Subject: Automatic gauging and sorting machine for sleeves

We make steel bearing sleeves and need a machine that checks every one and sorts out the bad ones. Today two people do it with hand gauges and cannot keep up. We and our sister plants would take 30 machines a year.

The sleeve is 30 mm outside, 20 mm bore and 20 mm high, with 0.5 mm chamfers, washed and dry. Measure its height, bore and outside diameter, the two diameters at several levels so that taper shows. We need 1 micron repeatability on a master and a sleeve every 5 seconds. Rejects must be kept apart in three boxes. These are 300 mm high and 180 mm wide and stand side by side on the floor in front.

Our washing line pushes the sleeves in from the left, standing on end in single file. Its lane floor adjusts from 740 to 790 mm above the shop floor. The line runs in bursts, so the machine must hold at least 20 sleeves ahead of the gauging. Now and then a taller sleeve of another type gets in, and it must not wreck anything. Good sleeves leave at the right, where a packer takes them.

The bay is 1400 mm wide and 950 mm deep, with 2.4 m under the cable trays. The machine must fit in that with the doors shut; the reject boxes may stand in front of it. Our lifting gear limits the machine to 450 kg. There is 220 V, 50 Hz single phase, of which you may use 450 W, and air at 0.4 MPa. Opening any door must stop all motion, and the machine's state must be readable from across the hall.

The builder is an ordinary special-machine works. It has machining, sheet metal, welding, grinding and printing in house, and regular suppliers for castings, mouldings, extrusions, heat treatment, coatings and catalogue parts.

## Design

**What the sleeve and the bay ask for**

A sleeve weighs 62 g, so the work itself loads nothing. What sizes this machine is accuracy, jams and floor space. The worst loads are the drives pushing against something stuck. At 30 machines a year most pieces are needed in tens or low hundreds, so I design for sawing, laser cutting, folding, milling and turning, and keep moulds and castings out.

**Moving sleeves past the gauges**

Sleeves come in at the left and leave at the right. A belt through the stations is simple, but height has to be read on a hard, fixed face. A dial with ten stations would be only 325 mm across its pockets, yet it brings the good sleeves back beside the inlet. I choose a straight hardened track with a comb that steps all sleeves on together.

The order is entry, height, idle, bore, gate 1, outside, gate 2, idle, gate 3, exit. The pitch is 102 mm, and the lifts settle it. The outside lift's switch post reaches 66 to the left of its station, and gate 1's guide 34 to the right of its own. That makes 100; at a pitch of 90 they would overlap by 10.

The comb is milled acetal, which does not mark ground sleeves, on a slotted aluminium bar. Its notches are 31 wide. It runs 3 above the track's front lip and stops 2.5 short of the fence. A 25 mm cylinder indexes it with 0.4 x π x 25²/4 = 196 N. About 5 kg moves, and reaching 200 mm/s within 10 mm takes 5 x 2 = 10 N. The stroke is 105 for a step of 102, so shock absorbers set both ends and not the cylinder's covers. A 32 mm guided cylinder advances the comb by 40. I want its two 20 mm rods more than its 320 N, since the comb reaches more than 410 to either side.

**Holding twenty sleeves**

The track starts 168 from the guard's left post, which is room for five sleeves in line. So the queue folds. One belt runs to the rear, a pusher moves sleeves across a steel bridge, and a second belt brings them forward to the track. That holds about 24. Each belt has a 15 W gearmotor coupled straight to its roller. At 1.8 N m on a 12.5 mm radius it gives 144 N, against about 5 N of friction under a full queue.

The inlet is a tunnel, 36 x 21 inside, that starts 200 before the belt, as ISO 13857 asks at such a slot. Ending flush with the guard it would leave 96, and fingertips would touch the belt. So it stands out by 104, the washing line's lane has to end that much sooner, and a steel bracket on the table's edge carries the outer end.

The inlet's lid leaves 21 mm, so a taller sleeve stops outside. The strippers sit 22 above the track, and the height shoe has a rounded sole that can ride up by 2.7.

**Reading a micron**

An air plug needs a body within hundredths of the bore, and every sleeve would have to be led onto it that closely. I use contact: three 3 mm ceramic balls at 120 degrees, two fixed in a hardened plug or ring and one on a stylus. The plug's body is 0.3 smaller in radius than the bore. With its lead-in and the sleeve's chamfer it catches a sleeve 1.4 off centre, while lane and comb allow 0.5 each way, 0.7 together.

The stylus hangs on two spring-steel leaves, 0.3 thick, 20 wide and 40 free. Their stiffness is 2 x 12EI/L³ = 3.5 N/mm, without play or friction. An inductive probe presses with 1 N. All three balls sit in one frame, so bending of the lift does not enter a diameter.

Height is different. A hardened shoe, 26 wide so that it bridges the bore, rests on the sleeve, which stands on a hardened anvil. The loop runs through post, arms and track, so warmth does enter here.

**Lifts**

The two diameter gauges need about 78 mm of travel and stops at three levels, which an ordinary cylinder cannot give. A NEMA 23 stepper turns a 12 x 4 ball screw. At 100 mm/s, or 1500 rpm, 0.4 N m gives about 560 N, and the head weighs some 16 N. The column is 32 x 70 steel bar. The screw hangs in a pair of angular-contact bearings in a milled aluminium block.

If a gauge lands on a misplaced sleeve, its frame rises on two sprung pins. A switch trips after 1.5 of the 5 mm, and stopping from 100 mm/s in the remaining 3.5 takes only 1.4 m/s². Each 10 ms of delay in the PLC uses up 1 mm of that, which has to be worked in. There is no brake. At the top the balance spring carries about 5 N, and the other 11 N puts 11 x 4/2π = 7 N mm on the screw. I expect the unpowered motor to hold that, but it needs a test.

**Dropping the rejects**

A side pusher would need a gap in the fence and a chute at the rear, where the switchgear hangs. Instead, a hardened plate in the track slides back 75 mm under the fence, and the sleeve falls through the table. It tips as it falls, and its diagonal is √(30² + 20²) = 36.1. The fence is therefore undercut by 7 over each gate, which gives 38, while its upper 8 mm still guide the lane. Each gate has a 16 mm cylinder with 80 N and a floating joint. Folded steel chutes at 52 degrees end 352 above the floor, 204 apart.

Up an open chute an arm would reach a gate in under half a metre, and the gate shuts with 80 N. A flap could be lifted by hand, so a folded plate is welded across each chute, just behind the cabinet's panel. It steers the sleeves to an opening 39 square, which their diagonal of 36.1 passes in any position. ISO 13857 asks for 200 behind a square of up to 40, and the gate is more than 300 away. The gap under each chute is kept below 20.

**Table, cabinet and guard**

The table is the datum for all stations: steel plate, ground on both faces to 19.5, about 147 kg before its openings. At 30 thick it would add 79 kg and take the machine past 450. It rests on six pads, faced level on a welded frame of steel tube with 3 mm walls. Its height of 690 puts the inlet floor at 766. Dowels place lifts, height post, track and transfer, so a station can come off and go back.

The guard is slotted aluminium profile with four acrylic doors. Laser-cut acrylic edges craze under load, so the doors' hinge holes are drilled. Track plates, anvils, gates, plug, ring and shoe are 16MnCr5, case-hardened and ground where sleeves rub. Guide strips, exit ramp and outlet slide are milled acetal. Motors, ball screws, rails, cylinders, probes and switchgear are bought.

**Wiring, assembly and service**

The probe leads run to an amplifier that stands on the table. The other leads and the air tubes drop through grommets in the table to a panel behind the rear covers. Grommets above the switchgear are sealed. The leads to the moving heads and the transfer carriage hang in free arcs. The stop button and door switches drop a safety relay, which opens the motor contactor and vents the air.

Frame and electrical panel come first, then table, chutes and the guard's lower bars, transfer, track, feeder, height station and lifts, each largely built on the bench. Amplifier, the rest of the guard, inlet bracket, outlet, control box, doors and cabinet panels follow. For a belt change, one conveyor side slides off its bearings.

**Check against the brief**

- Sleeve every 5 s: comb in, across and out takes 0.25 + 0.51 + 0.25 s, and the lifts 0.78 s each way, 2.6 s together. That leaves 2.4 s for readings and ramps; gates and comb return run meanwhile. Met on paper, to be timed.
- 1 micron: to be tested, height above all. Its drift per degree has to be worked out first.
- Three levels on each diameter: met, 17 to 4 over the anvil in the bore and 17 to 6 outside.
- Three reject boxes: met, 352 over 300 high and 204 over 180 wide.
- Good sleeves leave at the right: by a ramp and a slide to the rear, if they slide. Its 18 degrees beat friction up to 0.32, but dry steel on acetal can reach 0.3, so a trial must settle the slope.
- 20 sleeves held: met, about 24 in 768 of lane.
- Taller sleeves: met by the 21 mm inlet.
- Inlet height: met, 766 within 740 to 790.
- Bay, 1400 x 950 and 2400 high: met. It is 704 + 657 = 1361 wide over inlet and outlet, 843 deep over the stop button and rear hinges, and 2161 high with the lamp. The mains lead's bend lies within that width.
- 450 kg: met by estimate, about 400; to be weighed.
- 450 W: met. The supplies give 240 + 60 W, about 333 W drawn at 90% efficiency, and the belt motors take 88 VA, about 421 together. Even 300/(450 - 88) = 83% would do, which the data sheets must confirm.
- Doors stop motion: met by the circuit for belts and lifts, but not for the air. The single-solenoid valves fall back with the relay, and cylinders can run home on what air is left. They need stop valves. Run-down time, and that the lifts hold without power, to be tested.
- State visible: met by a three-tier lamp above the control box, its lights over 2 m up.

Weak spots:
- The outlet is covered for 210 mm beyond its opening, but holds only about a dozen sleeves, so the packer must keep up. Nothing senses a full slide yet, and the comb would push into it with 196 N; a sensor must be added to stop it.
- The last few sleeves of a batch stay on bridge and dead plate and are taken off by hand. No gauge has seen them yet, so they must go in again with the next batch or be checked with today's hand gauges. About six more can stay in the inlet until the next batch pushes them on. The brief wants every one checked, so this stays open: an added pusher must clear them, or the buyer be asked if handwork will do.

design.py (build123d, millimetres) builds the pieces and their assembly, and ends with product, the parts list, where each made piece names the folder of its shop programs. Its other words: bodies: what moves as one, the first standing still; joins: how the copies of a body hold; joints: a tree, each at 0 in the pose drawn; stops: copies that meet at the end of a range; couples: gears, screws, belts and cables; followers: pushed along until they touch; springs: their two ends; cables: drawn only; order: each copy with the way it comes from, and how far; show: about six seconds of the product at work; beside: lies by the product; bends: pressed aside as the other moves; yearly: how many are made in a year; spec: the ratings, loads, sizes and flows of such a product; drives: what moves each axis; tools: tool points with their payload. Part 1 of 5:

FILE: design.py
"""Automatic gauging and sorting machine for sleeves: height, bore and outside diameter, with a reject gate for each."""

import math
from collections import defaultdict
from contextlib import contextmanager

from build123d import *


# Heights of all that stands on the table are measured from the table's top.
# Workpiece and stations
SLEEVE_D, SLEEVE_BORE, SLEEVE_H = 30, 20, 20  # the size that the machine is tooled for
PITCH, ENTRY_X = 102, -340
STATION_X = [ENTRY_X + k * PITCH for k in range(9)]
HEIGHT_X, BORE_X, OUTSIDE_X = STATION_X[1], STATION_X[3], STATION_X[5]
GATE_X = STATION_X[4::2]
TRACK_Y, TRACK_Z = -195, 74
SLEEVE_STATIONS, REJECT_FALL = (2, 4, 6), 120

# Cabinet
CAB_X, CAB_Y = 580, 380  # half sizes
TUBE, TUBE_WALL, TUBE_R, TOP_RAIL_H, MULLION_W, VENT_D = 50, 3, 3, 70, 30, 4
TABLE_X, TABLE_Y, TABLE_Z = 600, 400, 690
TABLE_PLATE, TABLE_T, PAD_PLATE, PAD_T = 20, 19.5, 10, 8.5  # as cut, and as ground or faced
TABLE_BREAK, EDGE_BREAK = 0.5, 0.3  # chamfers on the cut edges that a hand meets
FRAME_BOTTOM, FOOT_PLATE_T = 80, 16
FRAME_TOP = TABLE_Z - TABLE_T - PAD_T
LEG_X, LEG_Y = CAB_X - TUBE / 2, CAB_Y - TUBE / 2
OPEN_X, OPEN_Y = CAB_X - TUBE, CAB_Y - TUBE
OPEN_BOTTOM, OPEN_TOP = FRAME_BOTTOM + TUBE, FRAME_TOP - TOP_RAIL_H
LEGS = [(x, y) for x in (-LEG_X, LEG_X) for y in (-LEG_Y, LEG_Y)]
PADS = LEGS + [(0, -LEG_Y), (0, LEG_Y)]
SEAM, PANEL_T, PANEL_LIP, PANEL_INSET = 2, 1.5, 15, (20, 22)
PANEL_W, SIDE_PANEL_W = OPEN_X - MULLION_W / 2 - 2 * SEAM, 2 * OPEN_Y - 2 * SEAM
PANEL_H = OPEN_TOP - OPEN_BOTTOM - 2 * SEAM
PANEL_X, PANEL_Z = (OPEN_X + MULLION_W / 2) / 2, (OPEN_TOP + OPEN_BOTTOM) / 2
TAB_L, TAB_W, TAB_T, TAB_HOLE = 35, 30, 5, SEAM + PANEL_INSET[0]
REAR_EARTH = (0, -150)
SERVICE_Y, SERVICE_STEP, PANEL_EARTH = 240, 70, (290, 0)  # isolator and mains inlet at the left, air cock and air inlet at the right
PLUG_AT = (-590, 120, 16)
FLOOR_T, FLOOR_LAP = 2, 30
MOUTH_W, MOUTH_BOTTOM, MOUTH_TOP = 98, 347, 498  # leaves less than 20 under the chute
CHUTE_W, CHUTE_L, CHUTE_WALL, CHUTE_T, CHUTE_SLOPE = 94, 400, 70, 2, 52
CHUTE_Y, CHUTE_FLANGE, CHUTE_SCREWS = -150, 36, [(-25, 22), (25, 22)]
REST_DOWN, REST_BAR, REST_SCREWS = 335, 16, (-35, 35)  # the bar under the chutes' lower ends
THROAT, THROAT_Y = 39, (-205, -230, -275)  # square opening, under 40 for ISO 13857; where its plate starts, turns inward and crosses the chute
EYE_THREADS = [(x, y) for x in (-400, 400) for y in (-345, 345)]  # for the eye bolts that lift the bare table
GROMMET_D, ENTRY_COLLAR, SEALED_ENTRIES = 36, 8, ("feed", "left", "middle", "right")  # those over the switchgear are sealed
GROMMETS = {"feed": (-430, 200), "left": (-100, 200), "middle": (130, 200), "right": (370, 200), "front": (-250, -308), "box": (510, -308)}
GROMMET_SLOTS = [(0, 0)] + [(r * math.cos(math.radians(a)), r * math.sin(math.radians(a))) for r, first in ((7.2, 0), (12.4, 30)) for a in range(first, 360, 60)]

# Guard
BAR, BAR_SLOT = 40, dict(lip=4.3, wide=10, depth=12.5, corner=5)
SLOT_W, CORE_D, BOLT_SEAT = 8.2, 6.8, 14
GUARD_X, GUARD_Y, GUARD_H = 596, 400, 640
POST_X, POST_Y, BAR_Z = GUARD_X - BAR / 2, GUARD_Y - BAR / 2, (BAR / 2, GUARD_H - BAR / 2)
ROOF_BAR_X, ROOF_BAR_L = (202, 536), 784
BAR_BOLTS = [s * x for x in ROOF_BAR_X for s in (-1, 1)]
CORNER_T, CORNER_REACH, CORNER_SCREWS = 3, 72, (33, 58)
DOOR_T, PANE_T, ROOF_T = 5, 4, 5
DOOR_W, DOOR_H = GUARD_X - BAR - SEAM - 1, GUARD_H - 2 * BAR - 2 * SEAM
HINGE_X, HINGE_Z, HINGE_H, HINGE_R, HINGE_T, DOOR_SWING = 560, (133, 463), 60, 4, 2, 110
HINGE_SCREWS, HINGE_LEAF, DOOR_SCREW_X, BACKING = (-18, 18), 28, 540, (22, 2)
CATCH_SCREWS, STRIKE, LATCH_PUSH = (-11, 11), (16, 2, 10), 3
PANE_SCREWS = [(y, z) for y in (-POST_Y, POST_Y) for z in (110, 320, 530)]
ROOF_SCREWS = [(-POST_X, -330), (-POST_X, -240), (-POST_X, 330), (POST_X, 0), (POST_X, 330), (0, POST_Y)]

# Control box, lamp and amplifier
BOX_W, BOX_D, BOX_H, BOX_T, BOX_CAP_T = 314, 150, 415, 1.5, 4
BOX_X, BOX_Y, BOX_Z = GUARD_X - BOX_W / 2, -398, GUARD_H + ROOF_T  # middle of the front's lower edge
BOX_SCREWS = [(330, -POST_Y), (480, -POST_Y), (POST_X, -285)]
BOX_BACK_Z, CONDUIT_AT, CONDUIT_D = (35, BOX_H - 35), (505, -344), 16
BULKHEAD, BULKHEAD_SCREWS = (72, 36, 24), [(-44, 0), (44, 0)]
SCREEN_Z, SCREEN, SCREEN_GLASS, SCREEN_CUT, SCREEN_DEPTH = 272, (238, 180, 6), (184, 112), (192, 138), 38
SCREEN_STUDS = [(x, z) for x in (-106, 106) for z in (-60, 60)]
BUTTON_PLATE, BUTTON_PLATE_Z, BUTTON_HOLE = (252, 172, 1.5), 92, 22.5  # holes to IEC 60947-5-1
BUTTONS = {"Stop mushroom": (-42, 39), "Yellow button": (42, 39), "Selector knob": (-81, -25), "Green button": (0, -25), "Red button": (81, -25)}
LAMP_Y, LAMP_D, LAMP_POLE, LAMP_BODY_H, LAMP_TIER_H = 63, 62, 222, 75, 38
LAMP_SCREWS = [(23 * math.cos(math.radians(a)), 23 * math.sin(math.radians(a))) for a in (90, 210, 330)]
AMP, AMP_AT, AMP_RIM = (282, 200, 165), (373, -250, 435), (6, 4)  # case; middle of its front's lower edge; rim round the front, wide and proud
METER, METER_AT, KNOB_X, KNOB_Z = (133, 72), (-30, 117), 79, (39, 87, 135)
STRAP_Y, STRAP_T, STRAP_SCREWS = -150, 3, (-100, 100)
STAND_AT, STAND_FOOT, SOCKET_D, SOCKET_WALL, SOCKET_TOP, POLE_D, POLE_WALL = (352, -98), (80, 10), 48.3, 4, 177, 40, 3
STAND_SCREWS = [(x, y) for x in (-22.5, 22.5) for y in (-22.5, 22.5)]
FLANGE_D, FLANGE_T, FLANGE_HUB, FLANGE_H, FLANGE_SCREWS = 96, 10, 58, 32, [(x, y) for x in (-28, 28) for y in (-28, 28)]

# Track and gates
TRACK_FRONT, TRACK_BACK, TRACK_LEFT, TRACK_RIGHT, GUIDES_RIGHT = -220, -140, -388, 566, 594
PLATE_T, LIP_H, BED_T, LANE_PLAY = 8, 2, 20, 0.5
LANE_HALF = SLEEVE_D / 2 + LANE_PLAY
NEST_DEPTH, ENTRY_SWITCH = 1.5, (ENTRY_X - 9, -10.5)  # the switch lies under the wall of a sleeve that sits in the nest
BED_TOP = TRACK_Z - PLATE_T
RISER_X, RISER_L, RISER_H = STATION_X[0::2], 96, BED_TOP - BED_T
RISER_SCREWS, RISER_DOWEL, RISER_CABLE_Z = [(-38, 0), (38, 0)], (38, 22), 9
TRACK_DOWELS = [(x + RISER_DOWEL[0], RISER_DOWEL[1]) for x in RISER_X[1::2]]
DROP, DROP_R = (46, 38), 8  # the hole under each gate
TABLE_DROP, TABLE_DROP_Y = (60, 56), -190  # as large as a riser covers, for larger tooling
GATE_W, GATE_PLAY, GATE_L, GATE_LUG, GATE_STROKE, GATE_AXIS_Z = 60, 0.25, 102, (20, 12, 20), 75, 78
GATE_T = PLATE_T - 0.2  # runs free under fence and lip; the sleeve's chamfer climbs the step
PLATE_SPANS = list(zip([TRACK_LEFT] + [x + GATE_W / 2 for x in GATE_X], [x - GATE_W / 2 for x in GATE_X] + [TRACK_RIGHT]))
ANVIL_X, ANVIL_D, ANVIL_SPIGOT = (HEIGHT_X, BORE_X, OUTSIDE_X), 28, (16, 12)
LIP_W = TRACK_Y - LANE_HALF - TRACK_FRONT
LIP_SCREWS = [(x, TRACK_FRONT + LIP_W / 2 - TRACK_Y) for x in (-370, -290, -130, 10, 120, 220, 324, 424, 526, 555)]
FENCE_LEFT, FENCE_H, FENCE_SCREW_Y = ENTRY_X + LANE_HALF, 22, -158
UNDERCUT_DEPTH, UNDERCUT_H = 7, 14  # in the fence over each gate
STRIPPER_W, STRIPPER_T, STRIPPER_FRONT, STRIPPER_TOP = 74, 3, -247, 169
STRIPPER_SCREWS = [(BORE_X + x, FENCE_SCREW_Y) for x in (-27, 27)]
FINGER_W, FINGER_T, FINGER_FOOT = 7, 4, (84, 26)  # the stripper that reaches through the gauge ring
FINGER_SCREWS = [(OUTSIDE_X + x, FENCE_SCREW_Y) for x in (-34, 34)]
FENCE_SCREWS = [(x, FENCE_SCREW_Y) for x in (-300, -180, 120, 220, 324, 424, 526, 555)]
FENCE_SENSORS = [(18, FENCE_SCREW_Y), (STATION_X[7], FENCE_SCREW_Y)]
GATE_BRACKET, GATE_BRACKET_T, GATE_CYLINDER_Y, GATE_BRACKET_SCREWS = (56, 45), 4, 10, [(-19, 30), (19, 30)]
GATE_CYLINDER = dict(bore=16, outside=21, stroke=GATE_STROKE, length=56 + GATE_STROKE, nose=16, rod=6)  # ISO 6432 nose and rod, plain rear cap
FLOAT_JOINT = (14.5, 25, 10)  # across, long, and its stud
GUIDE_W, GUIDE_L, GUIDE_CHEEK, GUIDE_TONGUE, GUIDE_SCREWS = 68, 80, 6, (18, 10), [(x, TRACK_BACK - TRACK_Y - 9) for x in (-20, 20)]

# Outlet for good sleeves: a ramp through the right pane, and a covered slide along it to the rear
RAMP_W, RAMP_SLOPE, RAMP_SCREWS, OUTLET_WINDOW = 40, 20, [(-10, 53), (10, 53)], (44, 44, 90)  # window: width, bottom, top
OUTLET_Z, OUTLET_SLOPE, OUTLET_ENDS, OUTLET_COVERED = 53, 18, (-30, 400), 230  # the floor under the ramp; lengths along the slide from there
OUTLET_CHANNEL, OUTLET_WALLS, OUTLET_FLOOR, OUTLET_LID_T = (36, 40), (6, 10), 12, 1.5  # 200 of tunnel for this opening, to ISO 13857
OUTLET_W = OUTLET_CHANNEL[0] + sum(OUTLET_WALLS)
OUTLET_SCREWS = [(-113, BAR / 2), (-20, -TABLE_T / 2)]  # in the guard's sill and in the table's edge
OUTLET_LID_SCREWS = [(OUTLET_W - OUTLET_WALLS[1] / 2, y) for y in (-10, 100, 210)]

# Size 15 profile rail and its blocks
RAIL_W, RAIL_H, RAIL_PITCH, RAIL_SEAT = 15, 12.5, 60, 7
BLOCK_W, BLOCK_L, BLOCK_H = 34, 57, 24
BLOCK_SCREWS = [(a, b) for a in (-13, 13) for b in (-13, 13)]

# Transfer
INDEX_AT, ENGAGE_STROKE = 46, 40
INDEX_Y, INDEX_AXIS_Z, INDEX_CYLINDER_X, CARRIAGE_X = -335, 75, -92, 76
INDEX_STROKE = 105
INDEX_CYLINDER = dict(bore=25, outside=33, stroke=INDEX_STROKE, length=69.5 + INDEX_STROKE, nose=22, rod=10)  # ISO 6432 nose and rod, plain rear cap
BASE_X, BASE_W, BASE_T, BASE_SCREWS = (-92, 266), 46, 22, [(x, y) for x in (-68, 232) for y in (-13, 13)]
BASE_DOWELS = [(x, 0) for x, _ in BASE_SCREWS[::2]]
UPRIGHT_T, UPRIGHT_SCREWS, ABSORBER_Z, ABSORBER_L = 12, (-14, 14), 48, 60
INDEX_RAIL, INDEX_RAIL_X, CARRIAGE_BLOCKS = 260, 79, (-45, 45)
CARRIAGE, CARRIAGE_T = (-86, 88, -45, 19), 12  # left, right, front, back
LUG, LUG_X, LUG_SCREWS = (21, 40, 32), -75.5, (-13, 13)
GUIDED, GUIDED_FRONT, GUIDED_RODS, GUIDED_PLATE_T = (128, 67, 58), -315, (-45, 45), 10
GUIDED_SCREWS = [(x, y) for x in (-25, 25) for y in (-35, 5)]
PUSH_PLATE, PUSH_SCREWS, PUSH_BAR_SCREWS = (166, 8, 64), [(x, 104) for x in (-50, 0, 50)], (-74, 74)
COMB_BAR, COMB_SLOT, COMB_BAR_Y = 30, dict(lip=2.5, wide=8, depth=9, corner=3.5), -280
COMB_Z, COMB_T, COMB_TIP, NOTCH_W, NOTCH_BOTTOM = TRACK_Z + 5, 10, -222, SLEEVE_D + 1, -256
NOTCH_X = [x + INDEX_AT for x in STATION_X]
COMB_X = (NOTCH_X[0] - 41, NOTCH_X[-1] - NOTCH_W / 2)
COMB_SCREWS = [x + side for x in NOTCH_X for side in (-28, 28)][:-1]
GUIDED_Z, GUIDED_AXIS, GUIDED_PORTS = BASE_T + BLOCK_H + CARRIAGE_T, 28, [(-52, -12), (-52, -52)]
GATE_ROD_OUT, INDEX_ROD_OUT, INDEX_SPARE, PUSHER_ROD_OUT = 38, 50, (INDEX_STROKE - PITCH) / 2, 17

# Lifts
LIFT_HIGH, LEAD = 35, 4
READINGS = {"bore": (-30, -36.5, -43), "outside": (-30, -35.5, -41)}  # from 17 over the anvil to 4, or to 6 where the ring nears the lip
LIFT_RANGE = {kind: (levels[-1] - 0.5, LIFT_HIGH) for kind, levels in READINGS.items()}
LIFT_FOOT, LIFT_FOOT_T = (-66, 56, -135, 50), 16
LIFT_FOOT_SCREWS, LIFT_DOWELS = [(44, -115), (44, 35), (-54, -45), (-54, 35)], [(44, -40), (-54, -5)]
COLUMN_W, COLUMN_Y, COLUMN_TOP, COLUMN_SCREWS = 32, (-50, 20), 353, [(0, -28), (0, -2)]
COLUMN_DOWELS, DOWEL_IN = [(-9, -43), (9, 13)], 10  # at both ends, and how far they enter
LIFT_RAIL, LIFT_RAIL_Z, LIFT_BLOCKS = 200, 248, (-30, 30)
LONG_LIFT_RAIL = 204  # with the same holes, for the bore lift, which goes lower
SCREW_Y, SCREW_BOTTOM = -106, 180
SLIDE_W, SLIDE_T, SLIDE_H, ARM_Z, ARM_T, ARM_SCREWS = 46, 12, 116, 248, 20, (-16, 16)
SLIDE_FRONT = COLUMN_Y[0] - BLOCK_H - SLIDE_T
NUT_D, NUT_FLANGE, NUT_SCREWS = 22, (42, 8), [(-16, 0), (16, 0), (-11.3, -11.3), (11.3, -11.3)]
BEARING_BLOCK_W, BEARING_BLOCK_T, THRUST_BEARING = 66, 20, (10, 26, 8)
CAP_D, CAP_T, CAP_SCREWS = 44, 6, [(x, y) for x in (-12.5, 12.5) for y in (-12.5, 12.5)]
CAP_SPIGOT, CAP_GAP = 1, 0.2  # the cap stands off the block, and so clamps the outer rings
BEARING_Z = COLUMN_TOP + CAP_SPIGOT - CAP_GAP
HOUSING_W, HOUSING_H, HOUSING_WINDOW = 64, 70, (26, 44)
STEPPER, STEPPER_FLANGE, STEPPER_PILOT = (60, 80), 6, 38.1  # NEMA 23 face
STEPPER_SCREWS = [(x, y) for x in (-23.57, 23.57) for y in (-23.57, 23.57)]
MOTOR_Z = COLUMN_TOP + BEARING_BLOCK_T + HOUSING_H
COUPLING, COUPLING_SCREWS, SHAFT_D, FLAT_DEPTH = (25, 40), (-12.5, 12.5), 8, 0.5
SHAFT_FLAT = SHAFT_D / 2 - FLAT_DEPTH
SWITCH_POST, SWITCH_POST_TOP, SWITCH_POST_SCREWS = (-66, -41, -125, -70), 367, [(-53.5, -112), (-53.5, -83)]
SWITCH_Y, SWITCH_Z, SWITCH_L, SWITCH_GAP, TIE_Z = -112, (196, 290), 50, 1, 360
BUMPER, BUMPER_AT, STOP_SLEEVE, LOW_STOP_X = (10, 12), (16, -80), (5.3, 10, 12), 10
ANCHOR_X, ANCHOR_Y, ANCHOR_Z, HOOK_REACH = -32, -80, (198, 340), 3
BALANCE_SPRING = dict(outer=10, wire=1, coils=66, free=88, fitted=ANCHOR_Z[1] - ANCHOR_Z[0] + 2 * HOOK_REACH)

# Gauges: x is the way that the contact moves, z = 0 the frame's lower end
GAUGE, GAUGE_LIMB, GAUGE_HEAD = (88, 24, 72), 12, 10
FLEX_BLOCK, LEAF_T, LEAF_L, CLAMP_T, CLAMP_SCREWS, FLEX_SCREWS = (48, 20, 10), 0.3, 60, 2, (-6.5, 6.5), (-8, 16)
FLEX_Z = (GAUGE[2] - GAUGE_HEAD - LEAF_L + FLEX_BLOCK[2] / 2, GAUGE[2] - GAUGE_HEAD - FLEX_BLOCK[2] / 2)  # moving and fixed block
CLAMP_FACE, FLEX_TRAVEL = FLEX_BLOCK[0] / 2 + LEAF_T + CLAMP_T, 0.3
LIMB_X = GAUGE[0] / 2 - GAUGE_LIMB / 2
COVER_T, COVER_SCREWS, HANGER_SCREWS = 1.5, [(x, z) for x in (-LIMB_X, LIMB_X) for z in (24, 64)], (36, 50)
PIN_X, PIN_D, PIN_L, BUSH, OVERTRAVEL, CRASH_SWITCH_X, CRASH_STOP_X = (-28, 28), 8, 30, (8, 12, 12), 5, 4, -17
GAUGE_Z = ARM_Z + ARM_T / 2 - PIN_L - GAUGE[2]
OVERTRAVEL_SPRING = dict(outer=11, wire=0.8, coils=5, free=26, fitted=PIN_L - BUSH[2])
TOOL_PLATE, TOOL_PLATE_SCREWS = (88, 50, 8), [(-LIMB_X, 7.5), (LIMB_X, -7.5)]
FLEX_DOWELS, TOOL_PLATE_DOWEL = [(-1, -6), (-1, 6)], [(LIMB_X, 7.5)]  # they place the moving ball to the fixed ones
TOOL_D, TOOL_PILOT, TOOL_L, TOOL_SLOT, TOOL_SCREWS = 44, 1.5, 31.5, 7, [(0, -17.5), (0, 17.5)]
TOOL_TOP, BALL_D, BALL_UP, STYLUS_D, BALL_OFFSET = TOOL_PILOT - TOOL_PLATE[2], 3, 3, 6, 2.5
TOOL_LEAD_IN, BALL_PROUD, PLUG_FLANGE, RING_SLOT = (0.6, 1.3), 0.3, 6, (FINGER_W + 1, 24)  # lead-in: across and along
SLOT_ROOT = 1  # radius against cracks in the quench
STYLUS_HOLE, STYLUS_GROOVE, TANG, STYLUS_THREAD = 8, (5, 1.5), (4.96, 2), 9
BALL_Z = TOOL_TOP - TOOL_L + BALL_UP
BALL_R = {"bore": (SLEEVE_BORE - BALL_D) / 2, "outside": (SLEEVE_D + BALL_D) / 2}
STYLUS_X = {"bore": BALL_R["bore"] - BALL_OFFSET, "outside": -BALL_R["outside"] - BALL_OFFSET}
FIXED_BALLS = {"bore": (120, 240), "outside": (60, 300)}
PROBE_D, PROBE_L, PROBE_TRAVEL = 8, {"short": 39, "long": 78}, (-3, 1)
PROBE_OUT = GAUGE[0] / 2 - GAUGE_LIMB - CLAMP_FACE

# Height station
HEIGHT_RANGE = (-10, 44)
HEIGHT_POST_X, HEIGHT_POST_W, HEIGHT_POST_Y, HEIGHT_POST_TOP = -143, 46, (-90, -50), 275
HEIGHT_FOOT, HEIGHT_FOOT_SCREWS = (-36, 36, -125, -15), [(x, y) for x in (-24, 24) for y in (-110, -30)]
HEIGHT_POST_SCREWS = [(-11, -70), (11, -70)]
HEIGHT_FOOT_DOWELS, HEIGHT_POST_DOWELS = [(0, -115), (0, -25)], [(-16, -83), (16, -57)]
HEIGHT_RAIL, HEIGHT_RAIL_Z, HEIGHT_SLIDE_Z, HEIGHT_SLIDE_H, HEIGHT_FRONT = 120, 208, 186, 60, -150
FINE_Y, FINE_PITCH, FINE_BOTTOM, HEAD_T = -134, 1, 180, 31
COLLAR, KNOB, KNOB_PIN_Z = (44, 21), (44, 52), 43
LOWER_ARM_Z, LOWER_ARM_T, LOWER_ARM_LEFT, LOWER_ARM_W = HEIGHT_SLIDE_Z + HEIGHT_SLIDE_H / 2, 15, -277, 40
LOWER_ARM_SCREWS = [(-16, FINE_Y), (16, FINE_Y)]
UPPER_ARM_T, UPPER_ARM_LEFT, UPPER_ARM_W, ARM_GAP, SPACER_X = 15, -257, 24, 15, (-178, -134)
HEIGHT_GAUGE_X, HEIGHT_GAUGE_Z = HEIGHT_X - 8, LOWER_ARM_Z - GAUGE[0] / 2
HEIGHT_COVER = (-278, -191, 108, LOWER_ARM_Z)
SHOE_W, SHOE_H, SHOE_ENDS, SHOE_NECK, SHOE_R, SHOE_GRIND = SLEEVE_BORE + 6, 8, (-16, 12), 8, 30, 0.15

# Feeder
LANE_X, LANE_Y, ROLLER_Y = (-486, ENTRY_X), (-113, 100), 225  # infeed and return belt
ROLLER_D, ROLLER_L, BELT_W, BELT_T, ROLLER_BEARING = 24, 40, 36, 1, (8, 16, 5)
CROWN = 0.2  # keeps the belt in the middle
ROLLER_Z = TRACK_Z - BELT_T - ROLLER_D / 2
SIDE_X, SIDE_T, SIDE_END, SIDE_Z = 22, 20, 14, (44, TRACK_Z - BELT_T)
STRIP_X, STRIP_W, STRIP_T, STRIP_SCREW_X, STRIP_SCREW_Y = 19, 36, 15, 35, (-210, -90, 0, 90, 210)
BELT_BED, BELT_BED_SCREWS, CONVEYOR_STANDS = (416, 18), [(-120, 64), (120, 64)], (-150, 150)
MOUNT_L, MOUNT_SCREWS = 60, [(18, 50), (27, 66)]  # screws: inward from the roller, and height
GEARMOTOR, GEARMOTOR_OFFSET, GEARBOX_L = (70, 112), 15, 36
GEARMOTOR_PILOT, GEARMOTOR_SHAFT = 30, (10, 32)  # face of a 70 mm gearhead
MOTOR_BOX = (10, 18, 44, 68)  # depth, height, and its ends along the motor
GEARMOTOR_SCREWS = [(y, z) for y in (-29, 29) for z in (-29, 29)]
FEED_COUPLING_X = SIDE_X + SIDE_T + 24
CROSS_LANE, BACK_STRIP_W = (48, 84), 32
STRIPS = {  # lane, side, front end, rear end, screws
    "Outer infeed strip": (0, -1, -271, CROSS_LANE[0], (-90, 90)),
    "Inner infeed strip": (0, 1, -333, CROSS_LANE[0], (-210, -90, 90)),
    "Inner return strip": (1, -1, TRACK_Y + LANE_HALF, CROSS_LANE[0], (-210, -90)),
    "Outer return strip": (1, 1, TRACK_BACK, 210, (-210, -90, 0)),
}
FUNNEL, BELT_RELIEF = (-60, -20), 3  # between these the return lane narrows to the track's width
DEAD_PLATE, CROSS_WALL = (TRACK_BACK + 0.5, -132, -100), 12  # its front, its edge at the roller, and its ears' ends
BACK_STRIP_SCREWS = [(LANE_X[0] + s * STRIP_SCREW_X, LANE_Y[0] + STRIP_SCREW_Y[-1]) for s in (-1, 1)]
HOOD_SCREWS, HOOD = [(LANE_X[1] + s * STRIP_SCREW_X, LANE_Y[1]) for s in (-1, 1)], (88, 110, 22)
INLET_FLOOR, INLET_GAP, INLET_LID_T = 3, SLEEVE_H + 1, 6
INLET, INLET_CHANNEL = (-704, -505, -333, -271, SIDE_Z[1] + INLET_FLOOR + INLET_GAP), (-313, -277)  # 200 from its mouth to the belt, to ISO 13857
INLET_LID_SCREWS = [(-690, -323), (-575, -323)]
INLET_BRACKET, INLET_BRACKET_T = (-680, -302, 56), 4  # outer end, middle and width
INLET_BRACKET_SCREWS, INLET_BRACKET_TOP_SCREW = [(-317, -TABLE_T / 2), (-287, -TABLE_T / 2)], [(-640, -323)]  # in the table's edge, and in the inlet
PUSHER, PUSHER_Z, PUSHER_STROKE, PUSHER_BRACKET_T, PUSHER_SCREWS = (29, 57), 89, 35, 8, [(-10, -10), (10, 10)]
PUSHER_Y, PUSHER_X, PUSHER_PAD = sum(CROSS_LANE) / 2, LANE_X[0] - SIDE_X - SIDE_T - PUSHER_BRACKET_T, (26, 12)
FEED_SENSOR, SENSOR_POST, SENSOR_STUD = (-532, 25), (12, 80), 14

# Electrical panel
PLATE_X, PLATE_Y, PLATE_THICK, PLATE_FLANGE = 480, 122, 2, 30
PLATE_Z = (OPEN_BOTTOM + FLOOR_T, TABLE_Z - TABLE_T)
PLATE_SCREWS = [(x, PLATE_Y - 20) for x in (-440, 0, 440)]
PLATE_WINDOWS, PLATE_WINDOW, PLATE_WINDOW_Z = (-225, 330), (120, 60), 615
DIN_X, DIN_L, DIN_Z, DIN_SCREWS = -240, 450, (470, 280), (-215, 0, 215)  # top-hat rail 35 x 7.5 to EN 60715
DIN_UNITS = {  # row, x, width, height, depth
    "Terminal strip": (0, -370, 140, 50, 45), "PLC": (0, -165, 220, 90, 80),
    "Breaker": (1, -420, 36, 82, 70), "Mains filter": (1, -368, 45, 85, 60), "Control supply": (1, -305, 40, 90, 100),
    "Safety relay": (1, -250, 22.5, 99, 114), "Contactor": (1, -200, 45, 77, 85), "Motor supply": (1, -130, 63, 125, 113), "Belt relays": (1, -62, 36, 80, 70),
}
DRIVER, DRIVER_X, DRIVER_SCREWS = (34, 76, 118), (30, 85), (-55, 55)
BOARD, BOARD_AT, STANDOFF_H = (100, 64, 1.6), (190, 470), 10
BOARD_SCREWS = [(x, y) for x in (-45, 45) for y in (-27, 27)]
BOARD_PLUGS = {"supply": (30, -20), "inputs": (-5, -20), "valves": (0, 22), "dump valve": (-30, 22)}
MANIFOLD, MANIFOLD_AT, VALVE_PITCH, MANIFOLD_SCREWS = (150, 25, 60), (365, 450), 19, (-68, 68)
AIR_UNIT_AT, AIR_UNIT_SCREWS = (365, 290), (-55, 55)
EARTH_BAR, EARTH_BAR_AT, EARTH_BAR_SCREWS, EARTH_WAYS = (182, 10, 10), (-380, 170), (-84, 84), range(-66, 67, 12)
FRAME_EARTH, TABLE_EARTH, CLINCH_HOLE = (345, 215), (-500, 310), 5.4

# Metric threads and screws: pitch, clearance hole, counterbore; head diameter, head height, key
THREAD = {3: (0.5, 3.4, 6.5), 4: (0.7, 4.5, 8), 5: (0.8, 5.5, 9.5), 6: (1, 6.6, 11), 8: (1.25, 9, 14), 10: (1.5, 11, 17), 16: (2, 17.5, 26)}
HEADS = {
    "Cap": ("ISO4762", {3: (5.5, 3, 2.5), 4: (7, 4, 3), 5: (8.5, 5, 4), 6: (10, 6, 5), 8: (13, 8, 6)}),
    "Button": ("ISO7380", {3: (5.7, 1.65, 2), 4: (7.6, 2.2, 2.5), 5: (9.5, 2.75, 3), 6: (10.5, 3.3, 4)}),
    "Countersunk": ("ISO10642", {8: (17.92, 0, 5)}),
    "Set": ("ISO4026", {3: (3, 0, 1.5), 4: (4, 0, 2), 5: (5, 0, 2.5), 6: (6, 0, 3)}),
}
WAYS = {"+X": (1, 0, 0), "-X": (-1, 0, 0), "+Y": (0, 1, 0), "-Y": (0, -1, 0), "+Z": (0, 0, 1), "-Z": (0, 0, -1)}
CENTRE, THROUGH, LEAD_IN = [(0, 0)], 2000, 0.5
DOWEL_SLOT = (1.5, 0.04)  # a slot's room round its dowel, along and across
UP, DOWN = (Align.CENTER, Align.CENTER, Align.MIN), (Align.CENTER, Align.CENTER, Align.MAX)
CUT = Mode.SUBTRACT


# ---------------------------------------------------------------- Features
# A face is named by the way that it looks and its level; points on it are its other two coordinates, in x, y, z order.

def spots(way, level, points):
    axis = "XYZ".index(way[1])
    return [Plane((*p[:axis], level, *p[axis:]), x_dir=(0, 1, 0) if axis == 0 else (1, 0, 0), z_dir=WAYS[way]).location for p in points]


def shifted(points, a, b):
    return [(u + a, v + b) for u, v in points]


def block(x0, x1, y0, y1, z0, z1, mode=Mode.ADD):
    with Locations((x0, y0, z0)):
        Box(x1 - x0, y1 - y0, z1 - z0, align=Align.MIN, mode=mode)


def boss(way, level, points, d, height):
    with Locations(*spots(way, level, points)):
        Cylinder(d / 2, height, align=UP)


def drill(way, level, points, d, depth=THROUGH):
    with Locations(*spots(way, level, points)):
        Cylinder(d / 2, depth, align=DOWN, mode=CUT)


def clearance(way, level, points, m, sunk=0, depth=THROUGH):
    drill(way, level, points, THREAD[m][1], depth)
    if sunk:
        drill(way, level, points, THREAD[m][2], sunk)


def tap(way, level, points, m, depth=THROUGH):
    """The thread at its major diameter; a blind one is drilled three pitches deeper."""
    drill(way, level, points, m, depth)
    if depth < THROUGH:
        drill(way, level, points, m - THREAD[m][0], depth + 3 * THREAD[m][0])


def countersink(way, level, points, d, rim):
    with Locations(*spots(way, level, points)):
        Cone(d / 2, rim / 2, (rim - d) / 2, align=DOWN, mode=CUT)


def seat(way, level, points, d, depth=THROUGH):
    """A bored or reamed seat with its lead-in."""
    drill(way, level, points, d, depth)
    countersink(way, level, points, d, d + 2 * LEAD_IN)


def hole_and_slot(way, level, dowels, d):
    """Seats for two upright dowels: a reamed hole, and a slot that points at it and takes up the scatter of their distance."""
    (x0, y0), (x1, y1) = dowels
    seat(way, level, dowels[:1], d)
    with BuildSketch(Plane((x1, y1, level))) as slot:
        SlotOverall(d + DOWEL_SLOT[0], d + DOWEL_SLOT[1], rotation=math.degrees(math.atan2(y1 - y0, x1 - x0)))
    extrude(slot.sketch, amount=-THROUGH, dir=WAYS[way], mode=CUT)


def window(way, level, points, size, radius, depth=THROUGH):
    with BuildSketch(*[Plane(spot) for spot in spots(way, level, points)]) as outline:
        RectangleRounded(*size, radius)
    extrude(outline.sketch, amount=-depth, mode=CUT)


def prism(plane, corners, length, both=False, mode=Mode.ADD):
    with BuildSketch(plane) as outline:
        Polygon(*corners, align=None)
    extrude(outline.sketch, amount=length, dir=plane.z_dir, both=both, mode=mode)


def turned(*profile):
    """Revolves the (radius, z) corners about Z."""
    with BuildSketch(Plane.XZ) as half:
        Polygon(*profile, align=None)
    revolve(half.sketch, Axis.Z)


def folded(plane, corners, t, width):
    """Sheet of thickness t through the corners of its middle line, bent at an inside radius of t."""
    with BuildSketch(plane) as section:
        with BuildLine():
            FilletPolyline(*corners, radius=1.5 * t)
        trace(line_width=t)
    extrude(section.sketch, amount=width / 2, both=True, dir=plane.z_dir)


def box_tube(w, h, length):
    with BuildSketch() as section:
        RectangleRounded(w, h, TUBE_R)
        Rectangle(w - 2 * TUBE_WALL, h - 2 * TUBE_WALL, mode=CUT)
    tube = extrude(section.sketch, amount=length / 2, both=True)
    chamfer([edge for end in tube.faces().filter_by(Plane.XY) for edge in end.outer_wire().edges()], EDGE_BREAK)  # takes off the saw's burr


def slot_section(size, lip, wide, depth, corner):
    """Outline and bores (x, y, d) of a profile with four 8 mm slots."""
    half, floor = size / 2, size / 2 - depth
    flank = [(SLOT_W / 2, half), (SLOT_W / 2, half - lip), (wide, half - lip), (wide, half - lip - 2), (wide - (depth - lip - 2), floor)]
    side = [(half, half - 1), (half - 1, half), *flank, *[(-x, y) for x, y in reversed(flank)]]
    outline = [p for turn in (1, 1j, -1, -1j) for x, y in side for p in [((complex(x, y) * turn).real, (complex(x, y) * turn).imag)]]
    return outline, [(0, 0, CORE_D)] + [(a * (half - corner), b * (half - corner), corner) for a in (-1, 1) for b in (-1, 1)]


def slotted_bar(size, slot, length):
    outline, bores = slot_section(size, **slot)
    with BuildSketch() as section:
        Polygon(*outline, align=None)
        for x, y, d in bores:
            with Locations((x, y)):
                Circle(d / 2, mode=CUT)
    extrude(section.sketch, amount=length / 2, both=True)


def rail_holes(length):
    count = int((length - 20) // RAIL_PITCH) + 1
    return [(k - (count - 1) / 2) * RAIL_PITCH for k in range(count)]


def panel_holes(width):
    return [(a * (width / 2 - PANEL_INSET[0]), b * (PANEL_H / 2 - PANEL_INSET[1])) for a in (-1, 1) for b in (-1, 1)]


def panel_sheet(width):
    """A flush panel, its face on y = 0, with a lip at top and bottom."""
    mid, high = PANEL_T / 2, PANEL_H / 2 - PANEL_T / 2
    folded(Plane.YZ, [(PANEL_LIP, -high), (mid, -high), (mid, high), (PANEL_LIP, high)], PANEL_T, width)
    clearance("-Y", 0, panel_holes(width), 5)


def panel_edges(panel, y=0):
    """The cut edges of the panel's face at y, without its round holes; a chamfer on them runs on round the lips."""
    return panel.edges().filter_by(Plane.XZ).filter_by_position(Axis.Y, y - 0.1, y + 0.1).filter_by(lambda e: not e.is_closed and abs(e.center().Z) < PANEL_H / 2 - PANEL_LIP)


# ---------------------------------------------------------------- Cabinet

def make_leg():
    with BuildPart() as leg:
        box_tube(TUBE, TUBE, FRAME_TOP - FRAME_BOTTOM)
    return leg.part


def make_top_rail():
    with BuildPart() as rail:
        box_tube(TUBE, TOP_RAIL_H, 2 * OPEN_X)
        drill("+Y", TOP_RAIL_H / 2, CENTRE, 10, TUBE_WALL)  # clears the table's middle screw
    return rail.part


def make_top_side_rail():
    with BuildPart() as rail:
        box_tube(TUBE, TOP_RAIL_H, 2 * OPEN_Y)
        drill("-Y", -TOP_RAIL_H / 2, CENTRE, VENT_D, TUBE_WALL)
    return rail.part


def make_bottom_rail():
    with BuildPart() as rail:
        box_tube(TUBE, TUBE, 2 * OPEN_X)
        drill("+Y", TUBE / 2, CENTRE, VENT_D)  # vents the mullion too
    return rail.part


def make_bottom_side_rail():
    with BuildPart() as rail:
        box_tube(TUBE, TUBE, 2 * OPEN_Y)
        drill("-Y", -TUBE / 2, CENTRE, VENT_D, TUBE_WALL)
    return rail.part


def make_mullion():
    with BuildPart() as mullion:
        box_tube(MULLION_W, TUBE, OPEN_TOP - OPEN_BOTTOM)
    return mullion.part


def rest_screws():
    return [(x + side - PANEL_X, 0) for x in GATE_X for side in REST_SCREWS]


def make_chute_rest():
    with BuildPart() as rest:
        Box(OPEN_X - MULLION_W / 2, REST_BAR, REST_BAR)
        tap("+Z", REST_BAR / 2, rest_screws(), 5)
    return rest.part


def make_foot_plate():
    with BuildPart() as plate:
        Box(TUBE, TUBE, FOOT_PLATE_T, align=DOWN)
        fillet(plate.edges().filter_by(Axis.Z), TUBE_R)
        tap("+Z", 0, CENTRE, 16)
    return plate.part


def make_table_pad():
    with BuildPart() as pad:
        Box(TUBE, TUBE, PAD_T, align=UP)
        fillet(pad.edges().filter_by(Axis.Z), TUBE_R)
        tap("+Z", PAD_T, CENTRE, 8)
    return pad.part


def make_tab():
    with BuildPart() as tab:
        block(0, TAB_L, -TAB_W / 2, TAB_W / 2, 0, TAB_T)
        fillet(tab.edges().filter_by(Axis.Z).group_by(Axis.X)[-1], 5)
        tap("+Z", TAB_T, [(TAB_HOLE, 0)], 5)
    return tab.part


def make_floor():
    with BuildPart() as floor:
        with BuildSketch():
            Rectangle(2 * (OPEN_X + FLOOR_LAP), 2 * (OPEN_Y + FLOOR_LAP))
            with Locations(*LEGS):
                Rectangle(TUBE + 2, TUBE + 2, mode=CUT)
            with Locations((0, -LEG_Y), (0, LEG_Y)):
                Rectangle(MULLION_W + 2, TUBE + 2, mode=CUT)
        extrude(amount=FLOOR_T)
        clearance("+Z", FLOOR_T, PLATE_SCREWS, 6)
    return floor.part


def make_panel():
    with BuildPart() as panel:
        panel_sheet(PANEL_W)
        chamfer(panel_edges(panel), EDGE_BREAK)
    return panel.part


def make_chute_panel():
    with BuildPart() as panel:
        panel_sheet(PANEL_W)
        for x, left, right in zip(GATE_X, (10, 0, 0), (0, 0, 10)):  # the outer mouths run out at the panel's edges
            block(x - PANEL_X - MOUTH_W / 2 - left, x - PANEL_X + MOUTH_W / 2 + right, 0, PANEL_T, MOUTH_BOTTOM - PANEL_Z, MOUTH_TOP - PANEL_Z, CUT)
        chamfer(panel_edges(panel) + panel_edges(panel, PANEL_T), EDGE_BREAK)  # on both faces, as hands reach into the mouths
    return panel.part


def make_side_panel():
    with BuildPart() as panel:
        panel_sheet(SIDE_PANEL_W)
        drill("-Y", 0, [(SERVICE_Y, SERVICE_STEP)], BUTTON_HOLE)
        drill("-Y", 0, [(SERVICE_Y, -SERVICE_STEP)], 16.5)
        with BuildSketch(Plane.XZ):  # vents
            with Locations((60, -150), (60, 150)):
                with GridLocations(100, 14, 2, 5):
                    SlotOverall(84, 5)
        extrude(amount=-PANEL_T, mode=CUT)
        chamfer(panel_edges(panel), EDGE_BREAK)
    return panel.part


def make_table():
    """The datum of all stations: both faces are ground, and the paint leaves out what stands on it."""
    with BuildPart() as table:
        with BuildSketch():
            RectangleRounded(2 * TABLE_X, 2 * TABLE_Y, 3)
        extrude(amount=-TABLE_T)
        window("+Z", 0, [(x, TABLE_DROP_Y) for x in GATE_X], TABLE_DROP, DROP_R)
        chamfer(table.edges().filter_by(Plane.XY), TABLE_BREAK)
        clearance("+Z", 0, PADS, 8)
        countersink("+Z", 0, PADS, THREAD[8][1], HEADS["Countersunk"][1][8][0])
        drill("+Z", 0, list(GROMMETS.values()), GROMMET_D)
        seat("+Z", 0, table_dowels(), 6, 16)
        seat("+Z", 0, shifted(TRACK_DOWELS, 0, TRACK_Y), 8)
        tap("+X", TABLE_X, OUTLET_SCREWS[1:], 5, 15)
        tap("-X", -TABLE_X, INLET_BRACKET_SCREWS, 5, 15)
        for m, points in table_threads().items():
            tap("+Z", 0, points, m)
    return table.part


def table_dowels():
    lifts = [p for x in (BORE_X, OUTSIDE_X) for p in shifted(LIFT_DOWELS, x, 0)]
    return lifts + shifted(HEIGHT_FOOT_DOWELS, HEIGHT_POST_X, 0) + shifted(BASE_DOWELS, 0, INDEX_Y)


def table_threads():
    gates = [p for x in GATE_X for p in shifted(CHUTE_SCREWS, x, CHUTE_Y) + shifted(GATE_BRACKET_SCREWS, x, GATE_CYLINDER_Y)]
    risers = [p for x in RISER_X for p in shifted(RISER_SCREWS, x, TRACK_Y)]
    guard = [(x, y) for x in BAR_BOLTS for y in (-POST_Y, POST_Y)]
    return {
        5: [p for x, y in zip(LANE_X, LANE_Y) for p in shifted(stand_screws(), x, y)],
        6: gates + risers + guard + PLATE_SCREWS + [TABLE_EARTH] + shifted(BASE_SCREWS, 0, INDEX_Y) + shifted(STAND_SCREWS, *STAND_AT),
        8: [p for x in (BORE_X, OUTSIDE_X) for p in shifted(LIFT_FOOT_SCREWS, x, 0)] + shifted(HEIGHT_FOOT_SCREWS, HEIGHT_POST_X, 0),
        10: EYE_THREADS,
    }


def make_chute():
    """A trough down -y, and a flange at its upper end that lies under the table."""
    t, half = CHUTE_T, CHUTE_W / 2
    rise, reach = math.tan(math.radians(CHUTE_SLOPE)), 1.5 * CHUTE_T * math.tan(math.radians(CHUTE_SLOPE / 2))
    way = Vector(math.cos(math.radians(CHUTE_SLOPE)), -math.sin(math.radians(CHUTE_SLOPE)))
    with BuildPart() as chute:
        folded(Plane.XZ.offset(CHUTE_L / 2 + 6), [(t / 2 - half, CHUTE_WALL), (t / 2 - half, t / 2), (half - t / 2, t / 2), (half - t / 2, CHUTE_WALL)], t, CHUTE_L - 12)
        prism(Plane.YZ, [(-CHUTE_L, 14), (-CHUTE_L + (CHUTE_WALL - 14) * rise, CHUTE_WALL), (-CHUTE_L, CHUTE_WALL)], half, both=True, mode=CUT)
        prism(Plane.YZ, [(-12, 14), (-12, CHUTE_WALL), (-12 - (CHUTE_WALL - 14) / rise, CHUTE_WALL)], half, both=True, mode=CUT)
        rims = chute.faces().filter_by(lambda f: f.normal_at().Y < -0.5 or f.center().Z > CHUTE_WALL - t)
        chamfer(rims.edges().filter_by(lambda e: not math.isclose(e.length, t)), EDGE_BREAK)
        folded(Plane.YZ, [(-14, t / 2), (reach, t / 2), Vector(reach, t / 2) + way * (reach + CHUTE_FLANGE)], t, CHUTE_W - 6 * t)
        clearance("+Z", t, [(x, -REST_DOWN) for x in REST_SCREWS], 5)
        with Locations(Pos(0, 0, -t) * Rot(-CHUTE_SLOPE, 0, 0)):
            clearance("+Z", 2 * t, CHUTE_SCREWS, 6, depth=t)
    return chute.part


def make_chute_throat():
    """Steers the rejects to a square opening, which keeps arms from the gates."""
    (start, turn, end), side, half = THROAT_Y, CHUTE_W / 2 - 1.5 * CHUTE_T, THROAT / 2
    bottom = 2 * CHUTE_T  # clears the bends of the chute
    with BuildPart() as throat:
        folded(Plane.XY.offset((CHUTE_WALL + bottom) / 2), [(-side, start), (-side, turn), (-half, end), (half, end), (side, turn), (side, start)], CHUTE_T, CHUTE_WALL - bottom)
        block(-half, half, end - 5, turn, 0, CHUTE_T + THROAT, CUT)
    return throat.part


def make_electrical_panel():
    mid, (low, high) = -PLATE_THICK / 2, PLATE_Z
    with BuildPart() as panel:
        folded(Plane.YZ, [(-PLATE_FLANGE, low - mid), (mid, low - mid), (mid, high + mid), (-PLATE_FLANGE, high + mid)], PLATE_THICK, 2 * PLATE_X)
        clearance("+Z", high, shifted(PLATE_SCREWS, 0, -PLATE_Y), 6)
        window("+Y", 0, [(x, PLATE_WINDOW_Z) for x in PLATE_WINDOWS], PLATE_WINDOW, 15)
        drill("+Y", 0, clinch_nuts(), CLINCH_HOLE)
        drill("+Y", 0, shifted(BOARD_SCREWS, *BOARD_AT), 4.2)
    return panel.part


def clinch_nuts():
    return din_screws() + driver_screws() + manifold_screws() + air_unit_screws() + earth_bar_screws()


def din_screws():
    return [(DIN_X + x, z) for x in DIN_SCREWS for z in DIN_Z]


def earth_bar_screws():
    return [(EARTH_BAR_AT[0] + x, EARTH_BAR_AT[1]) for x in EARTH_BAR_SCREWS]


def driver_screws():
    return [(x, DIN_Z[0] + z) for x in DRIVER_X for z in DRIVER_SCREWS]


def manifold_screws():
    return [(MANIFOLD_AT[0] + x, MANIFOLD_AT[1]) for x in MANIFOLD_SCREWS]


def air_unit_screws():
    return [(AIR_UNIT_AT[0] + x, AIR_UNIT_AT[1] + 40) for x in AIR_UNIT_SCREWS]


def make_valve_board():
    with BuildPart() as board:
        Box(*BOARD, align=UP)
        drill("+Z", BOARD[2], BOARD_SCREWS, 3.2)
    return board.part


# ---------------------------------------------------------------- Guard and control box

def make_guard_post():
    with BuildPart() as post:
        slotted_bar(BAR, BAR_SLOT, GUARD_H)
        clearance("+Y", BAR / 2, [(0, z - GUARD_H / 2) for z in BAR_Z], 8, BOLT_SEAT)
    return post.part


def make_long_bar():
    with BuildPart() as bar:
        slotted_bar(BAR, BAR_SLOT, 2 * (GUARD_X - BAR))
        clearance("+Y", BAR / 2, [(0, x) for x in BAR_BOLTS], 6, BOLT_SEAT)
    return bar.part


def make_side_bar():
    with BuildPart() as bar:
        slotted_bar(BAR, BAR_SLOT, 2 * (GUARD_Y - BAR))
        drill("+Z", GUARD_Y - BAR, CENTRE, 8, 22)  # the core is tapped M8 at both ends
        drill("-Z", BAR - GUARD_Y, CENTRE, 8, 22)
    return bar.part


def make_roof_bar():
    with BuildPart() as bar:
        slotted_bar(BAR, BAR_SLOT, ROOF_BAR_L)
    return bar.part


def corner_screws():
    return [p for step in CORNER_SCREWS for p in ((step, 0), (0, step))]


def make_corner_plate():
    half = BAR / 2
    with BuildPart() as plate:
        with BuildSketch() as outline:
            Polygon((-half, -half), (CORNER_REACH, -half), (CORNER_REACH, half), (half, half), (half, CORNER_REACH), (-half, CORNER_REACH), align=None)
            fillet(outline.vertices(), 2)
        extrude(amount=CORNER_T)
        clearance("+Z", CORNER_T, corner_screws(), 6)
    return plate.part


def make_door():
    """Hinged at +x; x = 0 is the edge where the two doors meet."""
    with BuildPart() as door:
        block(0, DOOR_W, -DOOR_T / 2, DOOR_T / 2, -DOOR_H / 2, DOOR_H / 2)
        fillet(door.edges().filter_by(Axis.Y), 2)
        clearance("-Y", -DOOR_T, [(DOOR_SCREW_X - 1, z + dz - GUARD_H / 2) for z in HINGE_Z for dz in HINGE_SCREWS], 4)
    return door.part


def make_hinge_backing():
    """Spreads the hinge's load and its nuts' pull over the door's sheet"""
    with BuildPart() as backing:
        Box(*BACKING, HINGE_H, align=(Align.CENTER, Align.MIN, Align.CENTER))
        fillet(backing.edges().filter_by(Axis.Y), 4)
        clearance("+Y", BACKING[1], [(0, z) for z in HINGE_SCREWS], 4)
    return backing.part


def side_pane(y0, y1, z0, z1):
    block(-PANE_T / 2, PANE_T / 2, -GUARD_Y, GUARD_Y, 0, GUARD_H)
    drill("+X", PANE_T, PANE_SCREWS, 6.5)
    window("+X", PANE_T, [((y0 + y1) / 2, (z0 + z1) / 2)], (y1 - y0, z1 - z0), 4)


def make_inlet_pane():
    with BuildPart() as pane:
        side_pane(INLET[2] - 3, INLET[3] + 3, SIDE_Z[1] - 3, INLET[4] + INLET_LID_T + 4)
    return pane.part


def make_outlet_pane():
    with BuildPart() as pane:
        side_pane(TRACK_Y - OUTLET_WINDOW[0] / 2, TRACK_Y + OUTLET_WINDOW[0] / 2, *OUTLET_WINDOW[1:])
        drill("+X", PANE_T, OUTLET_SCREWS[:1], 6.5)
    return pane.part


def make_roof():
    with BuildPart() as roof:
        Box(2 * GUARD_X, 2 * GUARD_Y, ROOF_T, align=UP)
        drill("+Z", ROOF_T, ROOF_SCREWS + BOX_SCREWS + shifted(BULKHEAD_SCREWS, *CONDUIT_AT), 6.5)
        drill("+Z", ROOF_T, [CONDUIT_AT], CONDUIT_D + 8)
    return roof.part


def button_holes():
    return shifted(BUTTONS.values(), 0, BUTTON_PLATE_Z)


def box_back_screws():
    return [(side * (BOX_W / 2 - BOX_T - TAB_HOLE), z) for side in (-1, 1) for z in BOX_BACK_Z]


def make_box_shell():
    half, mid = BOX_W / 2 - BOX_T / 2, BOX_T / 2
    with BuildPart() as shell:
        folded(Plane.XY.offset(BOX_H / 2), [(-half, BOX_D), (-half, mid), (half, mid), (half, BOX_D)], BOX_T, BOX_H)
        chamfer(shell.edges().filter_by(Axis.X, reverse=True).filter_by(lambda e: e.center().Y > 3 * BOX_T), EDGE_BREAK)
        window("-Y", 0, [(0, SCREEN_Z)], SCREEN_CUT, 1, BOX_T)
        clearance("-Y", 0, shifted(SCREEN_STUDS, 0, SCREEN_Z), 4)
        drill("-Y", 0, button_holes(), BUTTON_HOLE)
    return shell.part


def box_cap():
    with BuildSketch(Plane((0, (BOX_D + BOX_T) / 2, 0))) as outline:
        RectangleRounded(BOX_W - 2 * BOX_T, BOX_D - BOX_T, 2)
    chamfer(extrude(outline.sketch, amount=BOX_CAP_T).edges().filter_by(Plane.XY), EDGE_BREAK)


def make_box_top():
    with BuildPart() as top:
        box_cap()
        drill("+Z", BOX_CAP_T, [(0, LAMP_Y)], 12)
        tap("+Z", BOX_CAP_T, shifted(LAMP_SCREWS, 0, LAMP_Y), 4)
    return top.part

def make_box_bottom():
    with BuildPart() as bottom:
        box_cap()
        clearance("+Z", BOX_CAP_T, shifted(BOX_SCREWS, -BOX_X, -BOX_Y), 5)
        drill("+Z", BOX_CAP_T, shifted([CONDUIT_AT], -BOX_X, -BOX_Y), CONDUIT_D + 8)
        tap("+Z", BOX_CAP_T, shifted(BULKHEAD_SCREWS, CONDUIT_AT[0] - BOX_X, CONDUIT_AT[1] - BOX_Y), 4)
    return bottom.part


def make_box_back():
    with BuildPart() as back:
        block(BOX_T + 1 - BOX_W / 2, BOX_W / 2 - BOX_T - 1, -BOX_T, 0, BOX_CAP_T + 1, BOX_H - BOX_CAP_T - 1)
        fillet(back.edges().filter_by(Axis.Y), 2)
        chamfer(back.edges().group_by(Axis.Y)[-1], EDGE_BREAK)
        clearance("+Y", 0, box_back_screws(), 5)
    return back.part


def make_button_plate():
    with BuildPart() as plate:
        with BuildSketch(Plane.XZ):
            RectangleRounded(*BUTTON_PLATE[:2], 10)
            with Locations(*BUTTONS.values()):
                Circle(BUTTON_HOLE / 2, mode=CUT)
        extrude(amount=BUTTON_PLATE[2])
        chamfer(plate.faces().sort_by(Axis.Y)[0].outer_wire().edges(), EDGE_BREAK)
    return plate.part


def make_stand_foot():
    with BuildPart() as foot:
        Cylinder(STAND_FOOT[0] / 2, STAND_FOOT[1], align=UP)
        clearance("+Z", STAND_FOOT[1], STAND_SCREWS, 6)
    return foot.part


def make_stand_socket():
    length = SOCKET_TOP - STAND_FOOT[1]
    with BuildPart() as socket:
        Cylinder(SOCKET_D / 2, length, align=UP)
        drill("+Z", length, CENTRE, SOCKET_D - 2 * SOCKET_WALL)
        drill("+Y", SOCKET_D / 2, [(0, length - 20), (0, length - 90)], 4, SOCKET_D / 2)
    return socket.part


def make_stand_pole():
    with BuildPart() as pole:
        Cylinder(POLE_D / 2, AMP_AT[2] - FLANGE_T - STAND_FOOT[1], align=UP)
        drill("-Z", 0, CENTRE, POLE_D - 2 * POLE_WALL)
    return pole.part


def make_stand_flange():
    bore, hub = POLE_D / 2 + 0.1, FLANGE_HUB / 2
    with BuildPart() as flange:
        turned((0, 0), (FLANGE_D / 2, 0), (FLANGE_D / 2, -FLANGE_T), (hub, -FLANGE_T), (hub, 3 - FLANGE_H), (hub - 3, -FLANGE_H), (bore + 1, -FLANGE_H), (bore, 1 - FLANGE_H), (bore, -FLANGE_T), (0, -FLANGE_T))
        drill("+Z", 0, CENTRE, 20)
        clearance("+Z", 0, FLANGE_SCREWS, 5)
        drill("+Y", hub, [(0, -FLANGE_T - 10)], 6, hub)
    return flange.part


def make_amplifier_strap():
    with BuildPart() as strap:
        block(ROOF_BAR_X[0] - 15, ROOF_BAR_X[1] + 15, -20, 20, 0, STRAP_T)
        fillet(strap.edges().filter_by(Axis.Z), 4)
        clearance("+Z", STRAP_T, [(x, 0) for x in ROOF_BAR_X] + [(AMP_AT[0] + x, 0) for x in STRAP_SCREWS], 5)
    return strap.part


# ---------------------------------------------------------------- Track and gates (y = 0 under the sleeves' middles)

def make_riser():
    back = TRACK_BACK - TRACK_Y - 20
    with BuildPart() as riser:
        block(-RISER_L / 2, RISER_L / 2, TRACK_FRONT - TRACK_Y, back, 0, RISER_H)
        window("+Z", RISER_H, CENTRE, DROP, DROP_R)
        clearance("+Z", RISER_H, RISER_SCREWS, 6)
        seat("+Z", RISER_H, [RISER_DOWEL], 8)
        drill("+Y", back, [(ENTRY_SWITCH[0] - ENTRY_X, RISER_CABLE_Z)], 7, back)  # for the entry switch's lead
    return riser.part


def fence_holes(x0=TRACK_LEFT, x1=TRACK_RIGHT):
    return [(x, y - TRACK_Y) for x, y in FENCE_SCREWS + STRIPPER_SCREWS + FINGER_SCREWS if x0 < x < x1]


def guide_screws():
    return [p for x in GATE_X for p in shifted(GUIDE_SCREWS, x, 0)]


def make_track_bed():
    with BuildPart() as bed:
        block(TRACK_LEFT, TRACK_RIGHT, TRACK_FRONT - TRACK_Y, TRACK_BACK - TRACK_Y, -BED_T, 0)
        window("+Z", 0, [(x, 0) for x in GATE_X], DROP, DROP_R)
        clearance("+Z", 0, [p for x in RISER_X for p in shifted(RISER_SCREWS, x, 0)], 6, 7)
        clearance("+Z", 0, [(x, 0) for x in ANVIL_X], 5)
        seat("+Z", 0, [(x, 0) for x in ANVIL_X], ANVIL_SPIGOT[0], ANVIL_SPIGOT[1] + 0.5)
        tap("+Z", 0, fence_holes(), 5)
        tap("+Z", 0, LIP_SCREWS, 3, 8)
        hole_and_slot("+Z", 0, TRACK_DOWELS, 8)
        drill("+Z", 0, [ENTRY_SWITCH], 8)  # M8 x 1
        tap("-Z", -BED_T, guide_screws(), 5, 12)
        tap("+X", TRACK_RIGHT, shifted(RAMP_SCREWS, 0, -BED_TOP), 4, 11)
    return bed.part


def track_plate(x0, x1):
    """A hardened plate that the sleeves slide on."""
    block(x0, x1, TRACK_FRONT - TRACK_Y, TRACK_BACK - TRACK_Y, 0, PLATE_T)
    clearance("+Z", PLATE_T, [p for p in LIP_SCREWS if x0 < p[0] < x1], 3)
    clearance("+Z", PLATE_T, fence_holes(x0, x1), 5)
    for x in ANVIL_X:
        if x0 < x < x1:
            drill("+Z", PLATE_T, [(x, 0)], ANVIL_D + 0.5)


def make_entry_plate():
    with BuildPart() as plate:
        track_plate(*PLATE_SPANS[0])
        drill("+Z", PLATE_T, [ENTRY_SWITCH], 9)
    return plate.part


def make_gauging_plate():
    with BuildPart() as plate:
        track_plate(*PLATE_SPANS[1])
    return plate.part


def make_idle_plate():
    with BuildPart() as plate:
        track_plate(*PLATE_SPANS[2])
    return plate.part


def make_exit_plate():
    with BuildPart() as plate:
        track_plate(*PLATE_SPANS[3])
    return plate.part


def make_front_lip():
    """At the entry, the queue seats its first sleeve in a shallow nest beside a side stop; the comb passes over both."""
    radius = SLEEVE_D / 2 + 0.2
    with BuildPart() as lip:
        block(TRACK_LEFT, GUIDES_RIGHT, TRACK_FRONT - TRACK_Y, -LANE_HALF, 0, LIP_H)
        block(TRACK_LEFT, ENTRY_X - LANE_HALF, -LANE_HALF, LANE_HALF - 1, 0, LIP_H)
        drill("+Z", LIP_H, [(ENTRY_X, radius - LANE_HALF - NEST_DEPTH)], 2 * radius)
        clearance("+Z", LIP_H, LIP_SCREWS, 3)
    return lip.part
